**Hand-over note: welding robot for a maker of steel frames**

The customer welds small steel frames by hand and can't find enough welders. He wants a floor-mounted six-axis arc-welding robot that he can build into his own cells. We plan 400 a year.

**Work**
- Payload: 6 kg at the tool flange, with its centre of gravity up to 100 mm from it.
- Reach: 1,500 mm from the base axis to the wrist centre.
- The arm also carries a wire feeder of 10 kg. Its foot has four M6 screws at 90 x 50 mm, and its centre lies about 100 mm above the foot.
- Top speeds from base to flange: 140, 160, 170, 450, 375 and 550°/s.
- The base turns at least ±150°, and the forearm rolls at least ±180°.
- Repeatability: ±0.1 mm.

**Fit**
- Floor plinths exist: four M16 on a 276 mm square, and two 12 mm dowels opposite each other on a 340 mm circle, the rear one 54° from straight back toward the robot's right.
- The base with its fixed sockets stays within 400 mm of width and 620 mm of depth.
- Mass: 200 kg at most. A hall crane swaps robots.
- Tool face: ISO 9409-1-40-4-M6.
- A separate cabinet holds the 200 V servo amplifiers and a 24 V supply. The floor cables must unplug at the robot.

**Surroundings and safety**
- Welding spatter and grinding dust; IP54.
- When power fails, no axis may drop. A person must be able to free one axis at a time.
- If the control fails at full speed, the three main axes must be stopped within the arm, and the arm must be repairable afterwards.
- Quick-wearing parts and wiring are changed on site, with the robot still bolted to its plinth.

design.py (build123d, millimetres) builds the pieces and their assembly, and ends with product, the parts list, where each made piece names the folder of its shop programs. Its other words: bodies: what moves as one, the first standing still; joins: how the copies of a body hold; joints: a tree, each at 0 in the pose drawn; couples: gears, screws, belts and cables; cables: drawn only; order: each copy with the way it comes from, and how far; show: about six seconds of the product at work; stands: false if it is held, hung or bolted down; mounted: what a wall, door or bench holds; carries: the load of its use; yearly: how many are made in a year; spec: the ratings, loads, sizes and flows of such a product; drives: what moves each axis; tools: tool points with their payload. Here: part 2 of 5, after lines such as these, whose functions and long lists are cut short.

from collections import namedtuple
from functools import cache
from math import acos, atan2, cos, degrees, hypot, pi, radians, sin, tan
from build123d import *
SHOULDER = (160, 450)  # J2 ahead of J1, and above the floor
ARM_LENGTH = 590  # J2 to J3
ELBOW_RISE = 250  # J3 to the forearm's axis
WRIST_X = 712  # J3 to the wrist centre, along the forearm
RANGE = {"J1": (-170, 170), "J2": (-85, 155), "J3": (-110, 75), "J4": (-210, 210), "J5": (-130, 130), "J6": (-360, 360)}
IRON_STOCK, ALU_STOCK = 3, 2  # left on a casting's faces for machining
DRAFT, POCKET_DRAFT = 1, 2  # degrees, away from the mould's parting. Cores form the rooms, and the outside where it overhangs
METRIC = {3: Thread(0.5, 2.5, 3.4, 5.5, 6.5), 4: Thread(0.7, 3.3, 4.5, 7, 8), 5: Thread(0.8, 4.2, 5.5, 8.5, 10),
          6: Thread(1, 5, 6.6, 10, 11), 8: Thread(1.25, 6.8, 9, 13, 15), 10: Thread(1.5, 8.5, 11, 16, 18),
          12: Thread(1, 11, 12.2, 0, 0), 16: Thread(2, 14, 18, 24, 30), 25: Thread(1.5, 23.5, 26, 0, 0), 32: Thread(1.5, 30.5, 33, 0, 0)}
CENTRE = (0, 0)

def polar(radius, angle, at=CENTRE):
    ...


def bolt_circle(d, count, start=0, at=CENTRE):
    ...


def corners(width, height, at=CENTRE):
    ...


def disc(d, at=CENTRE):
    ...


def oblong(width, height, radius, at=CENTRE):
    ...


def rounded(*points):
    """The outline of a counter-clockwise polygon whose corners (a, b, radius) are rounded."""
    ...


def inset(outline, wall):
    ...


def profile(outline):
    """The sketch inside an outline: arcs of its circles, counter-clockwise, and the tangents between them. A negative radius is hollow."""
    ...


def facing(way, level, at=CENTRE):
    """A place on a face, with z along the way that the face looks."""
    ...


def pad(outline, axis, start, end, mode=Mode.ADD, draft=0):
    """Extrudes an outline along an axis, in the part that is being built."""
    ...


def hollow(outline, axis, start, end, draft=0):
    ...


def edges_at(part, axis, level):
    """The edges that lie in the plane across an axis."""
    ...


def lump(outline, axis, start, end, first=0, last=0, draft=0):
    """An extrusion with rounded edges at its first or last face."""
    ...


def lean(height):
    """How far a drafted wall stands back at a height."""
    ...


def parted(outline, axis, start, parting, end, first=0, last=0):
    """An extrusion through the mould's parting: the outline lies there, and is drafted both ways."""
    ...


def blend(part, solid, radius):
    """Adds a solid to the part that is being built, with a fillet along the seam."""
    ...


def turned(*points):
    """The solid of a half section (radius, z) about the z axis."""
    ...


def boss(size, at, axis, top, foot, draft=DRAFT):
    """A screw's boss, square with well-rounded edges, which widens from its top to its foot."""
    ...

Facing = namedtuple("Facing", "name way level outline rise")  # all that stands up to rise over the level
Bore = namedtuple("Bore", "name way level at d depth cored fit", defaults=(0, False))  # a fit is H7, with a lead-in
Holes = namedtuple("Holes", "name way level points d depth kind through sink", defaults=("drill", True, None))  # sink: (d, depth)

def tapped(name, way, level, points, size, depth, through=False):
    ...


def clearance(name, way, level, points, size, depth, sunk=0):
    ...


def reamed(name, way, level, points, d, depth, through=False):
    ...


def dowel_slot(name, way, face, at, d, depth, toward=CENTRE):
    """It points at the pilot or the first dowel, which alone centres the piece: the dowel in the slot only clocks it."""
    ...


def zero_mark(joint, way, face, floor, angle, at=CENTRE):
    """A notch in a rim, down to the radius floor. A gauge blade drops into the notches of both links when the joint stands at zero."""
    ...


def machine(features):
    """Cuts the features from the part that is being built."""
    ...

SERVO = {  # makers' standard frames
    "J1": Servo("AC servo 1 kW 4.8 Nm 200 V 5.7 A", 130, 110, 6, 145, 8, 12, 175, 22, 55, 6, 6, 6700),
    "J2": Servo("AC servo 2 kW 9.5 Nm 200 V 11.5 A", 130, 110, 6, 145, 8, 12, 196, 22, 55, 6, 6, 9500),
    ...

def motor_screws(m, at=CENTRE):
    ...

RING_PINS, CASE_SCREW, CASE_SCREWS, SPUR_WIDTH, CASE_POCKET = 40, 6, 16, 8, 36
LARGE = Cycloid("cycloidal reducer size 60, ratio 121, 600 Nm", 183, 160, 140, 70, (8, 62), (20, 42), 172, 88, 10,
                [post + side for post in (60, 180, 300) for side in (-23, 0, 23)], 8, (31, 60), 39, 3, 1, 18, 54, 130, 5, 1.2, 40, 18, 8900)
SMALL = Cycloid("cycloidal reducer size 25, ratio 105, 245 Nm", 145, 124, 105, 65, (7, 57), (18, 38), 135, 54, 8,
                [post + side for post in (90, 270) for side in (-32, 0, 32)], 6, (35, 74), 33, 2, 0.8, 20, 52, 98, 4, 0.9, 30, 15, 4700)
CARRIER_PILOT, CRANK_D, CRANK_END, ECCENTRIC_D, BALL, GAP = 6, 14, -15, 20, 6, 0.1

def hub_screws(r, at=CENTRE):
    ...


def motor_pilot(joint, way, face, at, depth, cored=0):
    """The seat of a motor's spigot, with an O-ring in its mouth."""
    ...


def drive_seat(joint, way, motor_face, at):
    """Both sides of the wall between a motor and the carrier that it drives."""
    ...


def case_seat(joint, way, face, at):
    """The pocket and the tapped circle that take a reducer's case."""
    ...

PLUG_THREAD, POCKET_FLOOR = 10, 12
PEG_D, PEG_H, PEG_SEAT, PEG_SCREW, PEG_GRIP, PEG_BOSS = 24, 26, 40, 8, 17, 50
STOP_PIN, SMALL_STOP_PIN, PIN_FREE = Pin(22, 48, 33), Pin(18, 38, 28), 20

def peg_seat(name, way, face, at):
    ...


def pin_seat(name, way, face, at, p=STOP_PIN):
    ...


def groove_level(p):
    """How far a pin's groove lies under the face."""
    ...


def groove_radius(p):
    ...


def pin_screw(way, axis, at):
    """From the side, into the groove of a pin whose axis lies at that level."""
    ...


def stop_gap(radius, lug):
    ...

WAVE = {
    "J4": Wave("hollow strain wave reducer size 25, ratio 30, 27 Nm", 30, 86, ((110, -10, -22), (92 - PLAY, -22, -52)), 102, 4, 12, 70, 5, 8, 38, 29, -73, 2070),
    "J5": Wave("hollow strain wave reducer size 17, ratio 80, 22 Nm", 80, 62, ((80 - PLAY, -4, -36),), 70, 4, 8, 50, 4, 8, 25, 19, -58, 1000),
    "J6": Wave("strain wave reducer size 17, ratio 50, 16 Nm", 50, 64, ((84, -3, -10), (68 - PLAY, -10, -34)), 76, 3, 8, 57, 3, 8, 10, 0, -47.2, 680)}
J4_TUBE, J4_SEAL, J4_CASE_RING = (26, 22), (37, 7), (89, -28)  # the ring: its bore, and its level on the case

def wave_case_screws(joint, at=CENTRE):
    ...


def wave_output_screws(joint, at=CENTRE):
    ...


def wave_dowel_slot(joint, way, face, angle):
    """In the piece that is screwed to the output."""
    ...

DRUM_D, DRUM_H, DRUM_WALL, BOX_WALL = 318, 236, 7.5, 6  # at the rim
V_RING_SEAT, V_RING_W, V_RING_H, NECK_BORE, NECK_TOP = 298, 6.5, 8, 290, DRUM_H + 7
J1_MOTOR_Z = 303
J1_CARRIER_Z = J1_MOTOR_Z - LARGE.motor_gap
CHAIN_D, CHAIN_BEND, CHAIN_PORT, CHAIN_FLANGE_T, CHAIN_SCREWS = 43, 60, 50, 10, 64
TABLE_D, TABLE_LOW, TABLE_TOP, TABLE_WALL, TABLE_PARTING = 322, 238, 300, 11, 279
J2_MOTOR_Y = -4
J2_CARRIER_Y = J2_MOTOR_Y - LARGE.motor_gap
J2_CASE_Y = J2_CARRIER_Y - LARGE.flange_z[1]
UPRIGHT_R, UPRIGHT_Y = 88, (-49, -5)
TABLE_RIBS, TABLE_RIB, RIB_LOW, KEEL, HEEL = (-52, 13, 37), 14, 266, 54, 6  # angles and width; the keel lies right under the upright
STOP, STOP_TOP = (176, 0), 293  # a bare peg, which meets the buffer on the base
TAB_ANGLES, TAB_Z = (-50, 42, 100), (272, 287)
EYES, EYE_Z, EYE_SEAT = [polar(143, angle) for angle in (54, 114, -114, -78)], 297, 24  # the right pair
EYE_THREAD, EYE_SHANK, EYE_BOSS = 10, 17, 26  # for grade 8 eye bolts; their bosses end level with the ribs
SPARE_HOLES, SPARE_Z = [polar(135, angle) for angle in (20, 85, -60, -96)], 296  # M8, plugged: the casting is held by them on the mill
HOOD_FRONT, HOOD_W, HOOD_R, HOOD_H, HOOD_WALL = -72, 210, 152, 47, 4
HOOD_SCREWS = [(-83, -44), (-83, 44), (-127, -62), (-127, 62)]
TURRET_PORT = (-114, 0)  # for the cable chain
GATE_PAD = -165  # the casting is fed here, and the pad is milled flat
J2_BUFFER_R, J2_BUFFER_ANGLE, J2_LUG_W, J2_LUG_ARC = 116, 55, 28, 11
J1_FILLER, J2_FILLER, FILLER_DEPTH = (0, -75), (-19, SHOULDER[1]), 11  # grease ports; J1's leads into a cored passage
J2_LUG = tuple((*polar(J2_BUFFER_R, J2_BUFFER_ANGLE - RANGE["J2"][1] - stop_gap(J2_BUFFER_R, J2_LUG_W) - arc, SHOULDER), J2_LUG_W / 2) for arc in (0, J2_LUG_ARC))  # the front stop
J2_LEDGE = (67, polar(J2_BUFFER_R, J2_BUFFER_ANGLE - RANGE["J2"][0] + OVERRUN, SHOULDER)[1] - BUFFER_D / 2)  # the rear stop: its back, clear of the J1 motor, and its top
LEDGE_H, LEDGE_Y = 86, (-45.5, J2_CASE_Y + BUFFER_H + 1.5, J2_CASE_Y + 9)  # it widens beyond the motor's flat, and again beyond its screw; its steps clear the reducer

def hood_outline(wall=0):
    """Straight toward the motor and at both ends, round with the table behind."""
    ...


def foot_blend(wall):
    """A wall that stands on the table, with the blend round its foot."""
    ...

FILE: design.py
def ledge():
    (back, top), (first, second, end), (x, z) = J2_LEDGE, LEDGE_Y, SHOULDER
    root = UPRIGHT_Y[0] + 24
    plan = rounded((x - 50, root, 0), (back, root, 0), (back, first, 1), (back - 9, first, 2), (back - 9, second - 1, 4), (back - 19, second - 6, 4), (back - 19, end, 3), (x - 50, end, 0))
    with BuildPart() as stop:
        pad(plan, "Z", top - LEDGE_H, top)
        for start, d in ((root, 100), (UPRIGHT_Y[0], LARGE.body + 4), (second, LARGE.flange + 3)):
            hollow(disc(d, SHOULDER), "Y", start, end)
    return stop.part


@cache
def turret_body():
    """Parted through the table's rim. The upright stands between two cores, and is drafted toward its right face."""
    stock, (right, left), motor, middle = IRON_STOCK, UPRIGHT_Y, SERVO["J1"], TABLE_PARTING
    (x, z), low = SHOULDER, TABLE_LOW - IRON_STOCK
    upright = lump(((x - UPRIGHT_R + 10, 268, 10), (146, 268, 12), (x, z, UPRIGHT_R)), "Y", left, right, first=5, last=5, draft=DRAFT)
    gusset = rounded((left - 5, TABLE_TOP - 5, 0), (112, TABLE_TOP - 5, 0), (112, TABLE_TOP + 4, 0), (62, 326, 60), (20, 376, 8), (left - 5, 376, 0))
    web, flat = lump(oblong(16, 260, 0, (107, 0)), "Z", TABLE_TOP - 6, 380, draft=DRAFT), TABLE_D / 2 - 8
    with BuildPart() as turret:
        pad(disc(TABLE_D + 2 * lean(middle - low)), "Z", middle, low, draft=DRAFT)
        add(parted(disc(TABLE_D + 7), "Z", TAB_Z[0] - 4, middle, TABLE_TOP, 2, 10))
        for angle in TAB_ANGLES:
            add(parted(((*polar(148, angle - 13), 8), (*polar(174, angle), 9), (*polar(148, angle + 13), 8)), "Z", TAB_Z[0], middle, TAB_Z[1], 5, 7))
        add(parted(oblong(PEG_BOSS + 20, PEG_BOSS + 1, 24, (STOP[0] - 10, 0)), "Z", low, middle, STOP_TOP, last=7))
        add(parted(oblong(12, 40, 3, (GATE_PAD + 4, 0)), "Z", TAB_Z[0] - 6, middle, TAB_Z[1] - 3))
        add([split(upright, Plane.XY.offset(middle), mode=Mode.PRIVATE), lump(gusset, "X", 95, 119) & web])
        run_out = turned((0, TABLE_TOP - 2), (flat, TABLE_TOP - 2), (flat, TABLE_TOP), (flat - 2 * HEEL, TABLE_TOP + HEEL + 1), (0, TABLE_TOP + HEEL + 1))
        add([foot_blend(upright) & run_out, foot_blend(web) & run_out & lump(gusset, "X", 90, 124)])
        add(lump(J2_LUG, "Y", right + 10, J2_CASE_Y + 8, last=3, draft=DRAFT))
        add(ledge())
        for seat in (oblong(motor.frame + 1, motor.frame + 4, 14), oblong(22, 36, 10, (0, J1_FILLER[1] + 7)), hood_outline(-1)):
            pad(seat, "Z", TABLE_TOP - 2, J1_MOTOR_Z + stock, draft=DRAFT)
        pad(oblong(motor.frame + 2, motor.frame + 2, 28, SHOULDER), "Y", left - 2, J2_MOTOR_Y + stock, draft=DRAFT)
        pad(disc(158, SHOULDER), "Y", right + 2, J2_CARRIER_Y - CARRIER_PILOT - stock, draft=DRAFT)
        for at in SPARE_HOLES:
            hollow(disc(16, at), "Z", TABLE_TOP, SPARE_Z, draft=2 * POCKET_DRAFT)
        add(lump(disc(motor.pilot - 10, SHOULDER), "Y", J2_MOTOR_Y + stock, J2_CARRIER_Y + LARGE.wall + stock, last=4, draft=DRAFT), mode=Mode.SUBTRACT)
        hollow(disc(LARGE.carrier - 8, SHOULDER), "Y", right - 10, J2_CARRIER_Y - stock, draft=DRAFT)
    return turret.part


@cache
def turret_rooms():
    """Under the table, with the chain's port; and under the J1 motor, with the grease passage."""
    stock, roof, floor = IRON_STOCK, TABLE_TOP - 12, J1_CARRIER_Z + LARGE.wall + IRON_STOCK
    boss_low = J1_CARRIER_Z - CARRIER_PILOT - stock
    ribs = [profile(oblong(TABLE_D, KEEL, 0, (TABLE_D / 2, sum(UPRIGHT_Y) / 2))), *[Rot(0, 0, angle) * profile(oblong(TABLE_D, TABLE_RIB, 0, (TABLE_D / 2, 0))) for angle in TABLE_RIBS]]
    with BuildPart() as underside:
        for top, walls in ((roof, ribs), (RIB_LOW, [])):
            with BuildPart(mode=Mode.PRIVATE) as bays:
                pad(disc(TABLE_D - 2 * TABLE_WALL + 2), "Z", TABLE_LOW - stock, top, draft=DRAFT)
                hollow(disc(172), "Z", boss_low, TABLE_TOP, draft=-DRAFT)
                for wall in walls:
                    hollow(wall, "Z", RIB_LOW - 8, TABLE_TOP, draft=-DRAFT)
                fillet(edges_at(bays, "Z", top), 5)
            add(bays.part)
        for at in EYES:
            hollow(disc(EYE_BOSS, at), "Z", RIB_LOW, TABLE_TOP, draft=-DRAFT)
        pad(disc(CHAIN_PORT + 1, TURRET_PORT), "Z", roof - 10, J1_MOTOR_Z + stock, draft=DRAFT)
        pad(disc(LARGE.carrier - 8), "Z", boss_low, J1_CARRIER_Z - stock, draft=DRAFT)
    with BuildPart() as recess:
        add(lump(disc(SERVO["J1"].pilot - 10), "Z", J1_MOTOR_Z + stock, floor, last=4, draft=DRAFT))
        pad(oblong(14, 38, 6, (0, J1_FILLER[1] + 13)), "Z", floor - 1, J1_MOTOR_Z - FILLER_DEPTH)
    return [underside.part, recess.part]


TURRET_CUTS = [
    tapped("spare holes", "+Z", SPARE_Z, SPARE_HOLES, 8, 8, True),
    Facing("skirt", "-Z", TABLE_LOW, disc(TABLE_D + 3), IRON_STOCK),
    Facing("stop seat", "-Z", TABLE_LOW, disc(PEG_BOSS + 14, STOP), IRON_STOCK),
    Bore("V-ring face", "-Z", TABLE_LOW, CENTRE, V_RING_SEAT + 2 * V_RING_W + 2, DRUM_H + V_RING_H - TABLE_LOW, V_RING_SEAT),
    *peg_seat("stop peg", "-Z", TABLE_LOW, STOP),
    zero_mark("J1", "-Z", TABLE_LOW, TABLE_D / 2 - 3, -90),
    Facing("J1 boss", "-Z", J1_CARRIER_Z - CARRIER_PILOT, disc(180), IRON_STOCK),
    Facing("motor and hood seats", "+Z", J1_MOTOR_Z, oblong(226, 222, 10, (-47, 0)), IRON_STOCK),
    Facing("gate pad", "+Z", TAB_Z[0] - 7, oblong(24, 60, 0, (GATE_PAD - 12, 0)), 20),
    *[Facing("eye seat", "+Z", EYE_Z, disc(EYE_SEAT, at), 3) for at in EYES],
    *drive_seat("J1", "+Z", J1_MOTOR_Z, CENTRE),
    tapped("J1 filler plug", "+Z", J1_MOTOR_Z, [J1_FILLER], PLUG_THREAD, FILLER_DEPTH, True),
    tapped("lifting eyes", "+Z", EYE_Z, EYES, EYE_THREAD, EYE_SHANK + 2 * METRIC[EYE_THREAD].pitch),
    tapped("hood screws", "+Z", J1_MOTOR_Z, HOOD_SCREWS, 5, 15, True),
    tapped("chain flange screws", "+Z", J1_MOTOR_Z, bolt_circle(CHAIN_SCREWS, 2, 90, TURRET_PORT), 5, 15, True),
    Facing("J2 motor seat", "+Y", J2_MOTOR_Y, oblong(140, 140, 28, SHOULDER), IRON_STOCK),
    Facing("J2 boss", "-Y", J2_CARRIER_Y - CARRIER_PILOT, disc(162, SHOULDER), IRON_STOCK),
    *drive_seat("J2", "+Y", J2_MOTOR_Y, SHOULDER),
    zero_mark("J2", "-Y", UPRIGHT_Y[0], UPRIGHT_R - 6, 0, SHOULDER),
    Holes("J2 grease way", "+X", SHOULDER[0] + UPRIGHT_R, [J2_FILLER], METRIC[PLUG_THREAD].drill, 35),
    tapped("J2 filler plug", "+X", SHOULDER[0] + UPRIGHT_R, [J2_FILLER], PLUG_THREAD, 13)]


def make_turret():
    with BuildPart() as turret:
        add(turret_body())
        add(turret_rooms(), mode=Mode.SUBTRACT)
        machine(TURRET_CUTS)
    return turret.part


# The black hood over the harness: aluminium. Its two slots are open to the rim, so that it lifts off the grommet and the conduit's fitting. Slots
HOOD_TOP = J1_MOTOR_Z + HOOD_H
HOOD_GLAND, GLAND_THREAD, GLAND_BOSS, FITTING_D = (-95, J1_MOTOR_Z + 22), 25, 8, 34  # the wall's thickness at a conduit fitting, and the fitting's shoulder
GROMMET_Y, GROMMET_W, GROMMET_H = 78, 30, 35
MOTOR_LEADS = [(11, -7, 26), (6, -5, 12), (11, 7, 26), (6, 7, 12)]  # to J1 and J2: diameter, and y and z from the middle of the grommet's foot
SLOT_NUT, SLOT_NUT_T = 33, 5  # the fitting draws it against the wall, where it shuts the slot
SLOT_NUT_CUTS = [tapped("conduit fitting", "+Z", SLOT_NUT_T, [CENTRE], GLAND_THREAD, SLOT_NUT_T, True)]


def hood_slot(across, width, height, radius):
    return oblong(width, 2 * height, radius, (across, J1_MOTOR_Z))


GROMMET_SLOT = hood_slot(GROMMET_Y, GROMMET_W, GROMMET_H, 6)
FITTING_SLOT = hood_slot(HOOD_GLAND[0], GLAND_THREAD + 1, HOOD_GLAND[1] - J1_MOTOR_Z + (GLAND_THREAD + 1) / 2, GLAND_THREAD / 2)


@cache
def hood_casting():
    low = J1_MOTOR_Z - ALU_STOCK
    with BuildPart() as room:
        add(lump(hood_outline(HOOD_WALL - 1), "Z", low, HOOD_TOP - HOOD_WALL, last=4, draft=DRAFT))
        add([boss(16, at, "Z", low, HOOD_TOP) for at in HOOD_SCREWS], mode=Mode.SUBTRACT)
        hollow(oblong(2 * SLOT_NUT, 2 * GLAND_BOSS, 0, (HOOD_GLAND[0], -HOOD_W / 2)), "Z", low, HOOD_TOP)
    with BuildPart() as hood:
        add(lump(hood_outline(-1), "Z", low, HOOD_TOP, last=8, draft=DRAFT))
        add(room.part, mode=Mode.SUBTRACT)
    return hood.part


HOOD_CUTS = [
    Facing("rim", "-Z", J1_MOTOR_Z, oblong(96, HOOD_W + 12, 0, (HOOD_FRONT - 40, 0)), ALU_STOCK),
    clearance("screws", "+Z", HOOD_TOP, HOOD_SCREWS, 5, HOOD_H, 8),
    Facing("fitting seat", "-Y", -HOOD_W / 2, inset(FITTING_SLOT, (GLAND_THREAD - FITTING_D) / 2), ALU_STOCK),
    Facing("grommet seat", "+X", HOOD_FRONT, inset(GROMMET_SLOT, -4), ALU_STOCK),
    Facing("fitting slot", "-Y", GLAND_BOSS + 0.5 - HOOD_W / 2, FITTING_SLOT, GLAND_BOSS + 0.5),
    Facing("grommet slot", "+X", HOOD_FRONT - HOOD_WALL - 2, GROMMET_SLOT, HOOD_WALL + 2)]


def make_cable_hood():
    with BuildPart() as hood:
        add(hood_casting())
        machine(HOOD_CUTS)
    return hood.part


def slot_nut_sketch():
    half, foot = SLOT_NUT / 2, J1_MOTOR_Z - HOOD_GLAND[1] + 0.3
    return profile(rounded((-half, foot, 1), (half, foot, 1), (half, half, half - 1), (-half, half, half - 1)))


def make_slot_nut():
    with BuildPart() as nut:
        pad(slot_nut_sketch(), "Z", 0, SLOT_NUT_T)
        machine(SLOT_NUT_CUTS)
    return nut.part


def make_hood_grommet():
    """Slit to each lead. The slot and the turret squeeze it, so that it closes round their sheaths and grips them."""
    with BuildPart() as grommet:
        for over, start, end in ((2.5, 2, 0), (0.6, 0, -HOOD_WALL), (1.5, -HOOD_WALL, -HOOD_WALL - 1.5)):
            pad(inset(GROMMET_SLOT, -over), "X", HOOD_FRONT + start, HOOD_FRONT + end)
        split(bisect_by=Plane.XY.offset(J1_MOTOR_Z - 0.6))
        for d, y, z in MOTOR_LEADS:
            hollow(disc(d, (GROMMET_Y + y, J1_MOTOR_Z + z)), "X", HOOD_FRONT + 2, HOOD_FRONT - HOOD_WALL - 1.5)
    return grommet.part


# ================================================================ Lower arm: ductile iron, open toward the robot's left
J3_MOTOR_Y = -88
J3_CARRIER_Y = J3_MOTOR_Y - SMALL.motor_gap
J3_CASE_Y = J3_CARRIER_Y - SMALL.flange_z[1]
ARM_HEAD = (0, ARM_LENGTH)
ARM_SIDE = ((0, 0, 98), (310, 235, -250), (148, 466, -90), (*ARM_HEAD, 91), (-136, 454, -90), (-296, 235, -250))
ARM_BACK = [(-168, -110), (-182, 0), (-203, 140), (-221, 290), (-226, 430), (-219, 590), (-209, 700)]  # the bowed outer face, (y, z)
ARM_WALL, RIB, RIB_BLEND, RIBS = 8, 8, 5, (254, 340, 425)
POCKET_ENDS = ((-53, 101, 13), (60.5, 101, 13)), ((27, 457, 22), (-15, 457, 22))  # round corners lead the walls into hub and head
J2_BUFFER = polar(J2_BUFFER_R, J2_BUFFER_ANGLE)
J2_PIN_SCREW = pin_screw("+X", J2_BUFFER[0], (J2_CASE_Y - groove_level(STOP_PIN), J2_BUFFER[1]))
J3_BUFFER_R, J3_BUFFER_ANGLE = 92, 254
J3_BUFFER = polar(J3_BUFFER_R, J3_BUFFER_ANGLE, ARM_HEAD)
J3_PIN_WALL, J3_PIN_SINK = 36, (10, 10)  # from the pin's axis to the slanted rear wall, and the set screw's counterbore in it
J3_PIN_SCREW = Holes("J3 pin screw", "-X", J3_BUFFER[0] - J3_PIN_WALL, [(J3_CASE_Y - groove_level(SMALL_STOP_PIN), J3_BUFFER[1])],
                     PEG_SCREW, J3_PIN_WALL - groove_radius(SMALL_STOP_PIN), "tap", True, J3_PIN_SINK)
BRACKET_Y, BRACKET_Z, BRACKET_SCREWS = -218, 200, [(6, 188), (6, 212)]
ARM_PARTING, ARM_SPREAD = J2_CASE_Y + IRON_STOCK, 1.2  # the outline is so much wider at the parting than at the head
LIP_DIP, LIP_DIP_R = (J3_CASE_Y - 2, 466), 50  # the head's milled face runs out in it without a step
ARM_LIPS = [(J3_CASE_Y + IRON_STOCK, ARM_BACK[-1][1]), (J3_CASE_Y + IRON_STOCK, 490), LIP_DIP, (-146, 425), (-142, 340), (-133, 254), (-112, 180), (ARM_PARTING, 116)]
ARM_LUG, ARM_LUG_Y = rounded((-78, 470, 7), (-40, 448, 0), (-40, 496, 0)), (-190, -206)


def arm_bow(wall):
    """The arm as seen from the front, less a wall on its outer face."""
    back = Edge.make_spline([Vector(y + wall, z) for y, z in ARM_BACK])
    return Face(Wire([back, *Wire.make_polygon([back @ 1, (-70, ARM_BACK[-1][1]), (-70, ARM_BACK[0][1]), back @ 0], close=False).edges()]))


def arm_pocket():
    """Its outline at the parting, along the waist from the hub's corners to the head's."""
    (hub, head), (_, front, *_, rear) = POCKET_ENDS, inset(ARM_SIDE, ARM_WALL - ARM_SPREAD)
    return *hub, front, *head, rear


def arm_shell(outline, wall, edge):
    with BuildPart() as shell:
        pad(arm_bow(wall), "X", -120, 120)
        pad(outline, "Y", ARM_PARTING, -240, Mode.INTERSECT, DRAFT)
        fillet(shell.faces().sort_by(Axis.Y)[0].edges(), edge)
    return shell.part


@cache
def arm_body():
    """Parted at the hub's face."""
    with BuildPart() as arm:
        add(arm_shell(inset(ARM_SIDE, -ARM_SPREAD), 0, 16))
        add(lump(rounded((-250, 300, 7), (-208, 258, 0), (-208, 349, 0)), "X", 25, 45) & lump(oblong(15, 120, 0, (35, 300)), "Y", -200, -255, draft=DRAFT))  # clamping lugs
        pad(ARM_LUG, "Y", *ARM_LUG_Y, draft=DRAFT)
        pad(oblong(44, 48, 8, (0, BRACKET_Z)), "Y", -196, BRACKET_Y, draft=DRAFT)
        add(lump(disc(PEG_BOSS, J2_BUFFER), "Y", ARM_PARTING, J2_CASE_Y - PIN_FREE - STOP_PIN.seat - 12, last=12, draft=DRAFT))
        for r, at, face in ((LARGE, CENTRE, J2_CASE_Y), (SMALL, ARM_HEAD, J3_CASE_Y)):
            add(lump(disc(r.flange - 14, at), "Y", face - CASE_POCKET - POCKET_FLOOR, -240, first=10, draft=-POCKET_DRAFT), mode=Mode.SUBTRACT)  # dished
    return arm.part


@cache
def arm_room():
    """The pockets between the ribs, the reducers' pockets, and the step from the parting to the lips."""
    step = rounded(*[(*at, LIP_DIP_R * (at == LIP_DIP)) for at in (*ARM_LIPS, (ARM_PARTING, ARM_BACK[-1][1]))])
    with BuildPart() as room:
        add(arm_shell(arm_pocket(), ARM_WALL, 7))
        for z in RIBS:
            hollow(oblong(400, RIB - 2 * lean(60), 0, (0, z)), "Y", ARM_PARTING, -240, draft=-DRAFT)
            fillet([edge for edge in room.edges(Select.NEW) if edge not in edges_at(room, "Y", ARM_PARTING)], RIB_BLEND)
        for wall in (disc(198), disc(PEG_BOSS - 1, J2_BUFFER)):
            hollow(wall, "Y", ARM_PARTING, -240, draft=-DRAFT)
        add(lump(step, "X", -120, 120) & lump(inset(ARM_SIDE, -9), "Y", ARM_PARTING, -240, draft=DRAFT))
        for r, at, face in ((LARGE, CENTRE, J2_CASE_Y), (SMALL, ARM_HEAD, J3_CASE_Y)):
            add(lump(disc(r.carrier, at), "Y", face + IRON_STOCK, face - CASE_POCKET + IRON_STOCK, last=5, draft=DRAFT))
    return room.part


ARM_CUTS = [
    Facing("hub face", "+Y", J2_CASE_Y, oblong(210, 232, 0, (0, 12)), IRON_STOCK),
    Facing("head face", "+Y", J3_CASE_Y, oblong(196, 222, 0, (0, ARM_LENGTH - 13)), IRON_STOCK + 3),
    *case_seat("J2", "+Y", J2_CASE_Y, CENTRE),
    *case_seat("J3", "+Y", J3_CASE_Y, ARM_HEAD),
    *pin_seat("J2 pin", "+Y", J2_CASE_Y, J2_BUFFER), J2_PIN_SCREW,
    *pin_seat("J3 pin", "+Y", J3_CASE_Y, J3_BUFFER, SMALL_STOP_PIN), J3_PIN_SCREW,
    zero_mark("J2", "+Y", J2_CASE_Y, 93, 0),
    zero_mark("J3", "+Y", J3_CASE_Y, 86, 180, ARM_HEAD),
    tapped("bracket screws", "-Y", BRACKET_Y, BRACKET_SCREWS, 6, 18, True)]


def make_lower_arm():
    with BuildPart() as arm:
        add(arm_body())
        add(arm_room(), mode=Mode.SUBTRACT)
        machine(ARM_CUTS)
    return arm.part


# ================================================================ Elbow housing: aluminium
J4_AXIS = (0, ELBOW_RISE)
BARREL_D, BARREL_X, ELBOW_WALL, ELBOW_Y = 144, (45, 238), 7, (-105, 38)
ELBOW_SIDE = ((0, 0, 68), (216, 134, 20), (216, 236, 20), (67, 236, 20), (2, 150, -45))
J3_BOX, J3_BOX_Y, J3_COVER_Y = 122, 42, 85
J3_COVER_SCREWS, COVER_GRIP = corners(104, 104), 12
J4_TEETH, J4_MODULE, J4_ANGLE = (44, 88), 1, 205  # pinion and wheel
J4_MOTOR = polar(J4_MODULE * sum(J4_TEETH) / 2, J4_ANGLE, J4_AXIS)
J4_MOTOR_X, BULKHEAD, MOTOR_BAY = 168, 12, 98
J4_OUTPUT_X = BARREL_X[1] - WAVE["J4"].case[0][2]
COIL, COIL_R, COIL_Y = (58, 228), 54, 76  # the coiled lead for a wire feeder
COIL_SCREW = (COIL[0] + COIL_R + 26, COIL[1])
REAR_SCREWS = [polar(65, angle, J4_AXIS) for angle in (-50, 10, 70, 125)] + corners(82, 82, J4_MOTOR)[2:]
J3_FILLER, J3_HUB_D, J3_PEG_D = (-102, 0), 138, 28
J3_PEGS = [polar(J3_BUFFER_R, J3_BUFFER_ANGLE + end + side * stop_gap(J3_BUFFER_R, J3_PEG_D)) for end, side in zip(RANGE["J3"], (-1, 1))]
J4_FILLER, J4_DRAIN, J4_DRAIN_Y = (199, 0), (196, J4_MOTOR[1]), J4_MOTOR[0] - MOTOR_BAY / 2  # the spur pair runs in fluid grease
FEEDER_SEAT, FEEDER_Z = (90, 50, (130, 0)), ELBOW_RISE + 78  # four M6 for a wire feeder of 10 kg
CARRIER_WASHER = (67, 35, 3)  # spreads the load of the J3 carrier's screws over the aluminium: 160 MPa at 32 kN each
J3_HUB_FACE, J3_LUG_Y = J3_CARRIER_Y - CARRIER_PILOT - ALU_STOCK, ELBOW_Y[0] + 7


def stop_lug(at):
    return (*at, J3_PEG_D / 2 + 1), (0.62 * at[0], 0.62 * at[1], 22)

@cache
def elbow_body():
    """Parted through the barrel's axis."""
    stock, (rear, front), (right, left), (y, z), half = ALU_STOCK, BARREL_X, ELBOW_Y, J4_MOTOR, MOTOR_BAY / 2
    bay = rounded(*[(y + i * half, z + j * (half + lean(half + i * half)), 12) for i, j in ((1, -1), (1, 1), (-1, 1), (-1, -1))])
    with BuildPart() as elbow:
        add(parted(inset(ELBOW_SIDE, -lean(50)), "Y", right, 0, left, 14, 14))
        blend(elbow, lump(disc(BARREL_D, J4_AXIS), "X", rear - stock, front + stock, last=8), 12)
        add(lump(bay, "X", rear - stock, front - 16, last=10))
        add(lump(disc(J3_HUB_D + 2 * lean(90)), "Y", 0, J3_HUB_FACE, last=3, draft=DRAFT))
        add(parted(oblong(J3_BOX + 1, J3_BOX + 1, 12), "Y", -11, 0, J3_BOX_Y + stock, first=10))  # begins a little before the parting
        for at in J3_PEGS:
            pad(stop_lug(at), "Y", J3_LUG_Y, J3_HUB_FACE + 4, draft=DRAFT)
            add(lump(disc(J3_PEG_D + 1, at), "Y", right, J3_CASE_Y + 12, last=3, draft=DRAFT))
        pad(disc(20, COIL_SCREW), "Y", BARREL_D / 2 - 14, COIL_Y + stock, draft=DRAFT)
        for x, side in corners(*FEEDER_SEAT)[1:3]:
            add(parted(oblong(20, 26, 5, (x, FEEDER_Z + stock - 12.5)), "Y", -side - 10, 0, side + 10, 4, 4))
        hollow(disc(SMALL.carrier - 6), "Y", J3_HUB_FACE, J3_CARRIER_Y - stock, draft=POCKET_DRAFT)
    return elbow.part


@cache
def elbow_rooms():
    """The motors' room, from the J3 cover to the rear face; and the J4 gears' room."""
    stock, wall, (rear, front), (right, left) = ALU_STOCK, ELBOW_WALL, BARREL_X, ELBOW_Y
    with BuildPart() as motors:
        add(parted(((0, 0, 60), (214, 136, 15), (214, 152, 15), (70, 152, 14), (8, 140, -48)), "Y", right + wall + 3, 0, left - wall, 7, 7))
        add(parted(oblong(100, 90, 10, (108, 180)), "Y", -70, 0, 24))
        add(lump(disc(BARREL_D - 2 * wall, J4_AXIS), "X", rear + 14, J4_MOTOR_X - stock))
        pad(disc(BARREL_D - 28, J4_AXIS), "X", rear - stock, rear + 14)
        pad(oblong(MOTOR_BAY - 2 * wall, MOTOR_BAY - 2 * wall, 20, J4_MOTOR), "X", rear - stock, J4_MOTOR_X - stock)
        add(parted(disc(124), "Y", J3_MOTOR_Y - 4, 0, left - 28))
        pad(profile(disc(127)) & profile(oblong(J3_BOX - 12, J3_BOX - 12, 0)), "Y", left - 28, J3_BOX_Y + stock)
        for at in J3_COVER_SCREWS:
            hollow(disc(13, at), "Y", left - 18, J3_BOX_Y + stock)
        hollow(oblong(82, 82, 10), "Y", right, J3_MOTOR_Y + stock)
        add(lump(disc(SERVO["J3"].pilot - 8), "Y", J3_MOTOR_Y + stock, J3_CARRIER_Y + SMALL.wall + stock, last=3, draft=DRAFT))
    with BuildPart() as gears:
        add(lump(disc(BARREL_D - 2 * wall - 8, J4_AXIS), "X", J4_MOTOR_X + BULKHEAD, front - 20, first=5, last=5))
        add(lump(disc(82, J4_MOTOR), "X", J4_MOTOR_X + BULKHEAD, front - 26, first=3, last=5))
        pad(disc(WAVE["J4"].case[1][0] - 6, J4_AXIS), "X", front - 22, front + stock)
    return [motors.part, gears.part]


ELBOW_CUTS = [
    Facing("J3 hub", "-Y", J3_CARRIER_Y - CARRIER_PILOT, disc(144), ALU_STOCK),
    Facing("J3 cover seat", "+Y", J3_BOX_Y, oblong(J3_BOX + 8, J3_BOX + 8, 12), ALU_STOCK),
    Facing("J3 motor seat", "+Y", J3_MOTOR_Y, oblong(84, 84, 10), ALU_STOCK),
    *drive_seat("J3", "+Y", J3_MOTOR_Y, CENTRE),
    Holes("J3 grease way", "-X", -J3_HUB_D / 2, [J3_FILLER], METRIC[PLUG_THREAD].drill, 38, through=False),
    tapped("J3 filler plug", "-X", -J3_HUB_D / 2, [J3_FILLER], PLUG_THREAD, 13),
    tapped("J3 cover screws", "+Y", J3_BOX_Y, J3_COVER_SCREWS, 4, 11),
    Facing("coil clip seat", "+Y", COIL_Y, disc(24, COIL_SCREW), ALU_STOCK),
    tapped("coil clip screw", "+Y", COIL_Y, [COIL_SCREW], 5, 17, True),
    Facing("nose", "+X", BARREL_X[1], disc(BARREL_D + 4, J4_AXIS), ALU_STOCK),
    Bore("J4 reducer pilot", "+X", BARREL_X[1], J4_AXIS, round(WAVE["J4"].case[1][0]), 21, 80, True),
    Bore("J4 tube seal", "+X", J4_MOTOR_X + BULKHEAD, J4_AXIS, *J4_SEAL, 0, True),
    Bore("J4 tube way", "+X", J4_MOTOR_X + BULKHEAD - J4_SEAL[1], J4_AXIS, J4_TUBE[0] + 4, 10),
    tapped("J4 case screws", "+X", BARREL_X[1], wave_case_screws("J4", J4_AXIS), 4, 11),
    Facing("rear face", "-X", BARREL_X[0], oblong(196, 164, 20, (-19, ELBOW_RISE - 4)), ALU_STOCK),
    Facing("J4 motor seat", "-X", J4_MOTOR_X, oblong(66, 66, 10, J4_MOTOR), ALU_STOCK),
    *motor_pilot("J4", "-X", J4_MOTOR_X, J4_MOTOR, BULKHEAD - 0.5),
    tapped("J4 motor screws", "-X", J4_MOTOR_X, motor_screws(SERVO["J4"], J4_MOTOR), 4, BULKHEAD, True),
    tapped("rear cover screws", "-X", BARREL_X[0], REAR_SCREWS, 4, 10),
    tapped("J4 filler plug", "+Z", ELBOW_RISE + BARREL_D / 2, [J4_FILLER], PLUG_THREAD, 12, True),
    tapped("J4 drain plug", "-Y", J4_DRAIN_Y, [J4_DRAIN], PLUG_THREAD, 9, True),
    Facing("feeder seat", "+Z", FEEDER_Z, oblong(FEEDER_SEAT[0] + 22, FEEDER_SEAT[1] + 22, 0, FEEDER_SEAT[2]), ALU_STOCK + 1),
    tapped("feeder screws", "+Z", FEEDER_Z, corners(*FEEDER_SEAT), 6, 11),
    zero_mark("J3", "-Y", J3_CARRIER_Y - CARRIER_PILOT, J3_HUB_D / 2 - 5, 180),
    zero_mark("J4", "+X", BARREL_X[1], BARREL_D / 2 - 7, 90, J4_AXIS)]


def make_elbow_housing():
    with BuildPart() as elbow:
        add(elbow_body())
        add(elbow_rooms(), mode=Mode.SUBTRACT)
        machine(ELBOW_CUTS)
    return elbow.part


def make_carrier_washer():
    outside, bore, thickness = CARRIER_WASHER
    with BuildPart() as washer:
        with BuildSketch():
            Circle(outside / 2)
            Circle(bore / 2, mode=Mode.SUBTRACT)
            with Locations(hub_screws(SMALL)):
                Circle(METRIC[SMALL.hub_screw].clear / 2, mode=Mode.SUBTRACT)
        extrude(amount=thickness)
    return washer.part


@cache
def elbow_cover_casting():
    low = J3_BOX_Y - ALU_STOCK
    with BuildPart() as room:
        add(lump(oblong(J3_BOX - 10, J3_BOX - 10, 24), "Y", low, J3_COVER_Y - 4.5, last=3, draft=9))
        for at in J3_COVER_SCREWS:
            add(facing("+Y", low, at) * turned((0, 0), (11, 0), (9.5, J3_COVER_Y - low), (0, J3_COVER_Y - low)), mode=Mode.SUBTRACT)
    with BuildPart() as cover:
        add(lump(oblong(J3_BOX, J3_BOX, 14), "Y", low, J3_COVER_Y, last=5, draft=9))
        add(room.part, mode=Mode.SUBTRACT)
    return cover.part


ELBOW_COVER_CUTS = [
    Facing("rim", "-Y", J3_BOX_Y, oblong(J3_BOX + 10, J3_BOX + 10, 0), ALU_STOCK),
    *[Facing("screw pocket", "+Y", J3_BOX_Y + COVER_GRIP, disc(12, at), J3_COVER_Y - J3_BOX_Y - COVER_GRIP) for at in J3_COVER_SCREWS],
    clearance("screws", "-Y", J3_BOX_Y, J3_COVER_SCREWS, 4, COVER_GRIP)]


def make_elbow_cover():
    with BuildPart() as cover:
        add(elbow_cover_casting())
        machine(ELBOW_COVER_CUTS)
    return cover.part


# The rear cover: its box takes the J4 motor's tail, the conduit and the forearm's connectors
REAR_PLATE, REAR_END, REAR_WALL = 7, -80, 4.5
REAR_BOX, REAR_AT = (96, 78), (-52, 219)
REAR_FLOOR = REAR_AT[1] - REAR_BOX[1] / 2 + 1.5  # the fitting's seat
REAR_GLAND, REAR_THREAD, REAR_FITTING_D = (14, -60), 32, 40  # the harness' small plugs pass its hole one after the other
FEEDER_HOLE, FEEDER_GROMMET = (20, 262), 12
# The connector block faces a hatch in the box's top, through which it is plugged and unplugged with the cover in place.
REAR_HATCH, REAR_HATCH_AT, REAR_HATCH_Z = (88, 58), (-22, REAR_AT[0]), 260
REAR_LID_L, REAR_LID_W, REAR_LID_T = 106, 78, 3
REAR_LID = oblong(REAR_LID_L, REAR_LID_W, 6)
REAR_LID_HOLES = [(x, y) for x in (-44, 0, 44) for y in (-34, 34)]
REAR_LID_SCREWS = [(REAR_HATCH_AT[0] + x, REAR_HATCH_AT[1] + y) for x, y in REAR_LID_HOLES]
BLOCK_AT, BLOCK_Z, BLOCK_HOLES = (-39, REAR_AT[0]), 194, bolt_circle(38, 2)
BLOCK_SCREWS = [(BLOCK_AT[0] + x, BLOCK_AT[1] + y) for x, y in BLOCK_HOLES]
BUNDLE_POST = (-29, 274)  # for the clip that holds the wrist's leads


@cache
def rear_cover_casting():
    face = BARREL_X[0]
    with BuildPart() as cover:
        add(lump(disc(BARREL_D - 1, J4_AXIS), "X", face + ALU_STOCK, face - REAR_PLATE, last=2, draft=POCKET_DRAFT))
        add(lump(oblong(MOTOR_BAY - 1, MOTOR_BAY - 1, 12, J4_MOTOR), "X", face + ALU_STOCK, face - REAR_PLATE, last=2, draft=POCKET_DRAFT))
        blend(cover, lump(oblong(*REAR_BOX, 14, REAR_AT), "X", face, REAR_END, last=7, draft=DRAFT), 2)
        add(lump(oblong(REAR_LID_W + 8, 24, 6, (REAR_AT[0], REAR_HATCH_Z - 8.5)), "X", face, REAR_END + 1, last=3, draft=DRAFT))
        add(lump(inset(oblong(*REAR_BOX, 14, REAR_AT), REAR_WALL), "X", face + ALU_STOCK, REAR_END + REAR_WALL, last=3, draft=DRAFT), mode=Mode.SUBTRACT)
        pad(disc(REAR_THREAD + 9, REAR_GLAND), "Z", REAR_FLOOR + 2, REAR_FLOOR + GLAND_BOSS, draft=POCKET_DRAFT)
        for at in BLOCK_SCREWS:
            pad(disc(12, at), "Z", REAR_FLOOR + 3, BLOCK_Z + ALU_STOCK, draft=POCKET_DRAFT)
    return cover.part


REAR_COVER_CUTS = [
    Facing("joint face", "+X", BARREL_X[0], oblong(196, 164, 0, (-19, ELBOW_RISE - 4)), ALU_STOCK),
    clearance("screws", "+X", BARREL_X[0], REAR_SCREWS, 4, REAR_PLATE),
    Holes("feeder lead", "+X", BARREL_X[0], [FEEDER_HOLE], FEEDER_GROMMET, REAR_PLATE),
    tapped("clip spacer", "+X", BARREL_X[0], [BUNDLE_POST], 3, REAR_PLATE, True),
    Facing("hatch seat", "+Z", REAR_HATCH_Z, oblong(REAR_LID_L + 10, REAR_LID_W + 26, 8, (REAR_HATCH_AT[0] - 3, REAR_HATCH_AT[1])), 2 * ALU_STOCK),
    Facing("hatch", "+Z", REAR_HATCH_Z - 10, oblong(*REAR_HATCH, 8, REAR_HATCH_AT), 10),
    Facing("connector block seat", "+Z", BLOCK_Z, oblong(52, 24, 8, BLOCK_AT), ALU_STOCK),
    tapped("hatch screws", "+Z", REAR_HATCH_Z, REAR_LID_SCREWS, 3, 9, True),
    tapped("connector block screws", "+Z", BLOCK_Z, BLOCK_SCREWS, 3, 7),
    Facing("fitting seat", "-Z", REAR_FLOOR, disc(REAR_FITTING_D + 1, REAR_GLAND), ALU_STOCK),
    tapped("conduit fitting", "-Z", REAR_FLOOR, [REAR_GLAND], REAR_THREAD, GLAND_BOSS, True)]


def make_rear_cover():
    with BuildPart() as cover:
        add(rear_cover_casting())
        machine(REAR_COVER_CUTS)
    return cover.part


def lid_sketch(outline, holes):
    with BuildSketch() as lid:
        add(profile(outline))
        with Locations(holes):
            Circle(METRIC[3].clear / 2, mode=Mode.SUBTRACT)
    return lid.sketch


def make_rear_lid():
    with BuildPart() as lid:
        extrude(lid_sketch(REAR_LID, REAR_LID_HOLES), REAR_LID_T)
    return lid.part


# ================================================================ Forearm: root, cap, beam and belt cover, aluminium
ROOT_D, ROOT_X, ROOT_WALL = 138, (BARREL_X[1] + 1, 296), 12
ROOT_Y, ROOT_Z, CHEEK_Y = 50, (-104, 50), (-76, -62)  # the cheek is the root's side plate, which carries the beam
J5_MOTOR, J5_MOTOR_Y = (327, -62), -84
J5_AXIS, J5_OUTPUT_Y = (WRIST_X, 0), -56
J5_CASE_Y = J5_OUTPUT_Y + WAVE["J5"].case[0][2]
ROOT_PARTING = 286
BEAM_SIDE = ((ROOT_PARTING, 10, 36), (ROOT_PARTING, -78, 36), (356, -72, 42), (682, -648, -600), (*J5_AXIS, 47))
BEAM_RIM, BEAM_OUT, BEAM_WALL, NECK_FLOOR = -114, -129, 6, 7
CHEEK_SIDE = (*BEAM_SIDE[:2], (332, -71, 42), (352, 22.5, 22))
MOTOR_WINDOW = oblong(68, 82, 8, (J5_MOTOR[0], J5_MOTOR[1] + 7))
LEAD_HOLE = (310, 0)
BEAM_SCREWS = [(270, 14), (270, -34), (270, -78), (352, 24), (362, -2)]
BEAM_DOWELS, BEAM_DOWEL_L = [(290, 22), (336, 4)], 12
PLATE_SCREWS = corners(82, 40, J5_MOTOR)
PLATE_SEAT = rounded((264.5, -98, 20), (384, -98, 8), (384, 31.5, 8), (264.5, 31.5, 12))
COVER_SCREWS = [(256, -10), (256, -56), (330, 39), (330, -107), (445, 39), (445, -83), (555, 39), (555, -54), (660, 39), (660, -41)]
GUIDE_HOLES = [(410, 27), (410, -76), (500, 27), (500, -52)]  # M6, blind: for the user's fittings
CAP_SCREWS = [(-46, 38), (38, 38), (40, -94)]
CAP_FRONT, CAP_SIDE, CAP_WALL = 372, CHEEK_Y[1] + 0.2, 4.5
# A guard covers the J5 belt and its pulley, on posts between the belt's runs. The J6 leads pass behind the belt, come out between its runs,
# and are clipped to the guard's other side: so they are not linked with the belt, which lifts off over them with nothing unplugged.
PITCH_BELT_ANGLE = degrees(atan2(J5_AXIS[1] - J5_MOTOR[1], J5_AXIS[0] - J5_MOTOR[0]))
GUARD_POSTS = [polar(-56 - 74 * k, PITCH_BELT_ANGLE, J5_AXIS) for k in range(4)]
GUARD_SIDE, GUARD_SEAT, GUARD_T = ((437, -55, 8), (*J5_AXIS, 23), (431, -24, 8)), -105.5, 1.5
FLOOR_CLIP = (374, -10)


def tube_screws(tube):
    return bolt_circle(tube[0] + 9, 2, 90)


CLAMP_SCREWS = bolt_circle(J4_TUBE[0] + 9, 2)


def root_section(wall, right):
    (low, high), y = ROOT_Z, ROOT_Y - wall
    return rounded((right, low + wall, 0), (y, low + wall, 16 - wall), (y, high - wall, 16 - wall), (right, high - wall, 0))


ROOT_ROOM = root_section(6, CHEEK_Y[1] + 8)


@cache
def root_body():
    """Parted across its axis."""
    stock, (back, front), (outer, inner) = ALU_STOCK, ROOT_X, CHEEK_Y
    plate = oblong(inner - outer + 2 * stock + 2 * lean(90), 260, 0, ((outer + inner) / 2, -34))
    with BuildPart() as root:
        add(parted(disc(ROOT_D + 1), "X", back - stock, ROOT_PARTING, ROOT_PARTING + 7, last=6))
        blend(root, parted(root_section(0, inner - 4), "X", back + 19, ROOT_PARTING, front + stock, first=5), 4)
        add(lump(CHEEK_SIDE, "Y", outer - 10, inner + 10) & parted(plate, "X", back, ROOT_PARTING, 380))
        hollow(disc(108), "X", back - stock, J4_OUTPUT_X - 6, draft=POCKET_DRAFT)
    return root.part


@cache
def root_room():
    front, floor = ROOT_X[1] + ALU_STOCK, J4_OUTPUT_X + ROOT_WALL
    with BuildPart() as room:
        add(lump(ROOT_ROOM, "X", front, floor + ALU_STOCK, draft=POCKET_DRAFT))
        add([boss(17, at, "X", front, floor, POCKET_DRAFT) for at in CAP_SCREWS], mode=Mode.SUBTRACT)
    return room.part


ROOT_CUTS = [
    Facing("skirt", "-X", ROOT_X[0], disc(ROOT_D + 6), ALU_STOCK),
    Bore("room for the reducer's screws", "-X", ROOT_X[0], CENTRE, 113, J4_OUTPUT_X - 4 - ROOT_X[0]),
    Bore("J4 output pilot", "-X", J4_OUTPUT_X - 4, CENTRE, WAVE["J4"].output, 4, 0, True),
    clearance("J4 output screws", "-X", J4_OUTPUT_X, wave_output_screws("J4"), 5, ROOT_WALL + ALU_STOCK),
    wave_dowel_slot("J4", "-X", J4_OUTPUT_X, -90),
    zero_mark("J4", "-X", ROOT_X[0], ROOT_D / 2 - 4, 90),
    Facing("cheek", "+X", ROOT_X[1], oblong(22, 200, 10, (CHEEK_Y[1] + 11, -34)), 79),
    Facing("cap seat", "+X", ROOT_X[1], oblong(124, 180, 10, (CHEEK_Y[1] + 62, -28)), ALU_STOCK),
    Facing("screw seat", "+X", J4_OUTPUT_X + ROOT_WALL, disc(82), ALU_STOCK),
    Bore("tube seat", "-X", J4_OUTPUT_X, CENTRE, J4_TUBE[0] + 1, ROOT_WALL + ALU_STOCK + 0.5, 0, True),
    tapped("tube and clamp screws", "-X", J4_OUTPUT_X, tube_screws(J4_TUBE) + CLAMP_SCREWS, 3, ROOT_WALL + ALU_STOCK, True),
    tapped("cap screws", "+X", ROOT_X[1], CAP_SCREWS, 4, 11),
    Facing("beam seat", "-Y", CHEEK_Y[0], oblong(156, 176, 0, (321, -34)), 2 * ALU_STOCK),
    Facing("motor window", "-Y", CHEEK_Y[1] + 10, MOTOR_WINDOW, CHEEK_Y[1] + 10 - CHEEK_Y[0]),
    tapped("beam screws", "-Y", CHEEK_Y[0], BEAM_SCREWS[:3], 6, 14),
    tapped("beam screws", "-Y", CHEEK_Y[0], BEAM_SCREWS[3:], 6, CHEEK_Y[1] - CHEEK_Y[0] + ALU_STOCK, True),
    reamed("beam dowels", "-Y", CHEEK_Y[0], BEAM_DOWELS, 6, 8),
    Holes("lead hole", "-Y", CHEEK_Y[0], [LEAD_HOLE], 16, 17)]


def make_forearm_root():
    with BuildPart() as root:
        add(root_body())
        add(root_room(), mode=Mode.SUBTRACT)
        machine(ROOT_CUTS)
    return root.part


def cap_shell(wall):
    """Parted at its rim, and open toward the cheek."""
    (low, high), back, front = ROOT_Z, ROOT_X[1] - ALU_STOCK, CAP_FRONT - wall
    taper, left, right = lean(front - back), ROOT_Y - wall, CAP_SIDE - ALU_STOCK - wall
    side = rounded((back, low + wall, 0), (front, low + wall + taper, 20 - wall), (front, -30 - 0.3 * wall, 26 - wall), (308 - 0.5 * wall, high - wall - 0.3, 18 - wall), (back, high - wall, 0))
    with BuildPart() as shell:
        pad(side, "Y", right - 10, left + 10)
        pad(rounded((back, right - taper, 0), (front, right, 0), (front, left - taper, 0), (back, left, 0)), "Z", low - 10, high + 10, Mode.INTERSECT)
        fillet(shell.faces().sort_by(Axis.Y)[-1].edges().filter_by(lambda e: e.center().X > back + 0.1), 16 - wall)
    return shell.part


@cache
def cap_room():
    with BuildPart() as room:
        add(cap_shell(CAP_WALL))
        add([boss(17, at, "X", ROOT_X[1] - ALU_STOCK, CAP_FRONT) for at in CAP_SCREWS], mode=Mode.SUBTRACT)
    return room.part


CAP_GRIPS, CAP_SEAT = ((CAP_SCREWS[:2], 8), (CAP_SCREWS[2:], 40)), 10
CAP_CUTS = [
    Facing("rim", "-X", ROOT_X[1], oblong(130, 170, 0, (-2, -28)), ALU_STOCK),
    Facing("side", "-Y", CAP_SIDE, oblong(90, 170, 0, (332, -27)), 2 * ALU_STOCK),
    *[clearance("screws", "-X", ROOT_X[1], points, 4, grip + 0.5) for points, grip in CAP_GRIPS],
    *[Facing("screw seat", "+X", ROOT_X[1] + CAP_GRIPS[0][1], disc(CAP_SEAT, at), 20) for at in CAP_SCREWS[:2]],
    Facing("screw notch", "+X", ROOT_X[1] + CAP_GRIPS[1][1], tuple((*polar(out, -45, CAP_SCREWS[2]), CAP_SEAT / 2) for out in (0, 10)), 36)]  # open to the corner


def make_root_cap():
    with BuildPart() as cap:
        add(cap_shell(0))
        add(cap_room(), mode=Mode.SUBTRACT)
        machine(CAP_CUTS)
    return cap.part


def beam_shell(wall):
    """The beam's tray: deep at the root, shallow at the wrist."""
    root, tip = CHEEK_Y[0] + ALU_STOCK - (wall and 8), -90 - wall
    with BuildPart() as shell:
        pad(rounded((240, BEAM_RIM - ALU_STOCK, 0), (790, BEAM_RIM - ALU_STOCK, 0), (790, tip, 0), (630, tip, 200), (396, root, 60), (240, root, 0)), "Z", -130, 60)
        pad(inset(BEAM_SIDE, wall), "Y", BEAM_RIM - ALU_STOCK, -50, Mode.INTERSECT, DRAFT)
    return shell.part


@cache
def beam_body():
    """Parted at its rim."""
    neck = J5_OUTPUT_Y - 4 + ALU_STOCK
    with BuildPart() as beam:
        add(beam_shell(0))
        add(lump(disc(93, J5_AXIS), "Y", -91, neck, last=3, draft=DRAFT))
        hollow(disc(76, J5_AXIS), "Y", neck, J5_CASE_Y + ALU_STOCK, draft=POCKET_DRAFT)
    return beam.part


@cache
def beam_room():
    stock, rim = ALU_STOCK, BEAM_RIM - ALU_STOCK
    bosses = [*[(disc(13, at), rim) for at in COVER_SCREWS], *[(disc(16, at), -99) for at in GUIDE_HOLES], *[(disc(12, at), GUARD_SEAT - stock) for at in GUARD_POSTS],
              (oblong(160, 200, 0, (303, -30)), J5_MOTOR_Y - stock), (disc(84, J5_AXIS), J5_CASE_Y - NECK_FLOOR - stock)]
    with BuildPart() as room:
        add(beam_shell(BEAM_WALL))
        for outline, top in bosses:
            hollow(outline, "Y", top, -60, draft=-POCKET_DRAFT)
        pad(inset(MOTOR_WINDOW, -0.5), "Y", -100, CHEEK_Y[0] + stock, draft=DRAFT)
    return room.part


BEAM_CUTS = [
    Facing("root seat", "+Y", CHEEK_Y[0], oblong(200, 176, 0, (342, -34)), ALU_STOCK),
    Facing("neck", "+Y", J5_OUTPUT_Y - 4, disc(100, J5_AXIS), ALU_STOCK),
    Bore("J5 reducer seat", "+Y", J5_OUTPUT_Y - 4, J5_AXIS, round(WAVE["J5"].case[0][0]), J5_OUTPUT_Y - 4 - J5_CASE_Y, 0, True),
    Bore("pulley way", "+Y", J5_CASE_Y, J5_AXIS, 48, NECK_FLOOR + 2),
    clearance("J5 case screws", "+Y", J5_CASE_Y, wave_case_screws("J5", J5_AXIS), 4, NECK_FLOOR + 1),
    clearance("root screws", "+Y", CHEEK_Y[0], BEAM_SCREWS, 6, CHEEK_Y[0] - J5_MOTOR_Y),
    reamed("first dowel", "+Y", CHEEK_Y[0], BEAM_DOWELS[:1], 6, 4.2),
    dowel_slot("second", "+Y", CHEEK_Y[0], BEAM_DOWELS[1], 6, 5, BEAM_DOWELS[0]),
    Holes("lead hole", "+Y", CHEEK_Y[0], [LEAD_HOLE], 16, CHEEK_Y[0] - J5_MOTOR_Y),
    tapped("motor plate screws", "+Y", CHEEK_Y[0], PLATE_SCREWS, 4, CHEEK_Y[0] - J5_MOTOR_Y, True),
    tapped("cable guide holes", "+Y", CHEEK_Y[0], GUIDE_HOLES, 6, 15),
    Facing("cover seat", "-Y", BEAM_RIM, inset(BEAM_SIDE, -5), ALU_STOCK),
    Facing("motor plate seat", "-Y", J5_MOTOR_Y, PLATE_SEAT, ALU_STOCK),
    Facing("J5 screw seat", "-Y", J5_CASE_Y - NECK_FLOOR, disc(80, J5_AXIS), ALU_STOCK),
    *[Facing("guard post", "-Y", GUARD_SEAT, disc(20, at), ALU_STOCK) for at in GUARD_POSTS],
    tapped("guard spacers", "-Y", GUARD_SEAT, GUARD_POSTS, 3, 7),
    tapped("lead clip screw", "+Y", CHEEK_Y[0], [FLOOR_CLIP], 3, CHEEK_Y[0] - J5_MOTOR_Y, True),
    tapped("cover screws", "-Y", BEAM_RIM, COVER_SCREWS, 4, 10),
    zero_mark("J5", "+Y", J5_OUTPUT_Y - 4, 43, 90, J5_AXIS)]


def make_forearm_beam():
    with BuildPart() as beam:
        add(beam_body())
        add(beam_room(), mode=Mode.SUBTRACT)
        machine(BEAM_CUTS)
    return beam.part


@cache
def belt_cover_casting():
    rim = BEAM_RIM + ALU_STOCK
    with BuildPart() as room:
        add(lump(inset(BEAM_SIDE, 5), "Y", rim, BEAM_OUT + 4.5, last=4, draft=2))
        for at in COVER_SCREWS:
            hollow(disc(13, at), "Y", rim, BEAM_OUT, draft=-2)
    with BuildPart() as cover:
        add(lump(BEAM_SIDE, "Y", rim, BEAM_OUT, last=8, draft=2))
        add(room.part, mode=Mode.SUBTRACT)
    return cover.part


BELT_COVER_CUTS = [
    Facing("rim", "+Y", BEAM_RIM, inset(BEAM_SIDE, -5), ALU_STOCK),
    clearance("screws", "-Y", BEAM_OUT, COVER_SCREWS, 4, BEAM_RIM - BEAM_OUT, 7)]


def make_belt_cover():
    with BuildPart() as cover:
        add(belt_cover_casting())
        machine(BELT_COVER_CUTS)
    return cover.part


def make_belt_guard():
    with BuildPart() as guard:
        with BuildSketch():
            add(profile(GUARD_SIDE))
            add(profile(tuple((J5_AXIS[0] + out, J5_AXIS[1], J5_TUBE[0] / 2 + 1) for out in (0, 30))), mode=Mode.SUBTRACT)  # a fork, so that it slides out from under the leads
            with Locations(GUARD_POSTS):
                Circle(METRIC[3].clear / 2, mode=Mode.SUBTRACT)
        extrude(amount=GUARD_T)
    return guard.part


WRIST_LEAD, CLIP_OUT, CLIP_T = 4.5, 11, 1.5  # the two leads lie side by side, so far from the clip's screw


def half_clip(play):
    with BuildPart() as clip:
        pad(oblong(2 * (WRIST_LEAD + CLIP_T) + play, WRIST_LEAD + CLIP_T + play, 1, (CLIP_OUT, (WRIST_LEAD + CLIP_T + play) / 2)), "X", -4, 4)
        pad(oblong(8, CLIP_OUT, 0, (0, CLIP_OUT / 2 - 4)), "Z", 0, CLIP_T)
        hollow(oblong(2 * WRIST_LEAD + play, 2 * (WRIST_LEAD + play), 1, (CLIP_OUT, 0)), "X", -4, 4)
        hollow(disc(METRIC[3].clear), "Z", 0, CLIP_T)
    return clip.part


def make_lead_clip():
    """It squeezes the leads."""
    return half_clip(-0.3)


def make_lead_guide():
    """The leads turn freely in it."""
    return half_clip(1)


BUNDLE = 10  # the four leads to J5 and J6, two by two


def make_bundle_clip():
    loop = oblong(BUNDLE + 2 * CLIP_T, BUNDLE + 2 * CLIP_T, BUNDLE / 4 + CLIP_T, (CLIP_OUT, BUNDLE / 2 + CLIP_T))
    with BuildPart() as clip:
        pad(loop, "X", -4, 4)
        pad(oblong(8, CLIP_OUT + 4, 0, (0, CLIP_OUT / 2 - 2)), "Z", 0, CLIP_T)
        hollow(inset(loop, CLIP_T), "X", -4, 4)
        hollow(disc(METRIC[3].clear), "Z", 0, CLIP_T)
    return clip.part


# ================================================================ Wrist: aluminium
J6_OUTPUT_X = 82
NOSE_D, NOSE_X = 102, J6_OUTPUT_X + WAVE["J6"].case[0][2]
CROSS_SHAFT = (24, 0)  # meets the J6 axis at the mitre gears
J6_BELT_SPAN, J6_BELT_ANGLE = 60, 255
J6_MOTOR, J6_MOTOR_Y = polar(J6_BELT_SPAN, J6_BELT_ANGLE, CROSS_SHAFT), -18
WRIST_SIDE = ((38, -42, 16), (38, 30, 16), (0, 0, 46), (*J6_MOTOR, 41))
WRIST_ROOM = ((32, -44, 11), (32, 24, 11), (0, 0, 35), (*J6_MOTOR, 31))
WRIST_Y, WRIST_FLOOR, LID_T, MOTOR_BARREL, BARREL_END = 40, -49, 6, 80, 89
FRAME_Y, FRAME_POSTS = (-33, -22), [(-19, -33), (36.5, -38), (31, 23)]
FRAME_T, FRAME_DOWELS, FRAME_DOWEL = FRAME_Y[1] - FRAME_Y[0], [(-15, -43), (22, 27)], (4, 12)
LID_SCREWS = [(-40.5, 2), (0, 40.5), (45, 37), (48.5, -36), (-34, -30)]
J5_TUBE = (17, 14)
# The J6 belt is looked at and changed through a hatch under the motor's pulley: slack, it passes between the other pulley and the floor.
BELT_LID = rounded((-23, -48, 5), (-19, -90, 27), (36, -90, 27), (40, -48, 5))
BELT_HATCH, BELT_LID_T, BELT_LID_SCREWS = ((-5, -61, 8), (8.5, -65, 12), (22, -61, 8)), 2, [(-18, -53), (35, -53), (8.5, -85)]
SUNK_FLOOR = WRIST_FLOOR - 4  # the seat of the two J5 output screws under that pulley


@cache
def wrist_body():
    """Parted through the nose's axis."""
    with BuildPart() as wrist:
        add(parted(inset(WRIST_SIDE, -lean(WRIST_Y)), "Y", J5_OUTPUT_Y, 0, WRIST_Y + ALU_STOCK, first=8))
        add(lump(disc(NOSE_D), "X", 26, NOSE_X + ALU_STOCK, first=12, last=8))
        pad(disc(86), "Y", -46, J5_OUTPUT_Y - 3 - ALU_STOCK, draft=POCKET_DRAFT)
        pad(inset(BELT_LID, -0.5), "Y", J5_OUTPUT_Y + 2, J5_OUTPUT_Y - ALU_STOCK, draft=POCKET_DRAFT)
    return wrist.part


@cache
def wrist_rooms():
    """The drive's room, and the J6 reducer's."""
    stock = ALU_STOCK
    with BuildPart() as room:
        add(lump(inset(WRIST_ROOM, -lean(NOSE_D / 2 - FRAME_Y[0])), "Y", NOSE_D / 2 + 1, WRIST_FLOOR + stock, last=2, draft=DRAFT))
        for at in FRAME_POSTS + FRAME_DOWELS:
            hollow(disc(15, at), "Y", FRAME_Y[0] + stock, WRIST_FLOOR, draft=-DRAFT)
    return [room.part, lump(disc(62), "X", NOSE_X + stock, NOSE_X - 23, last=3, draft=DRAFT)]
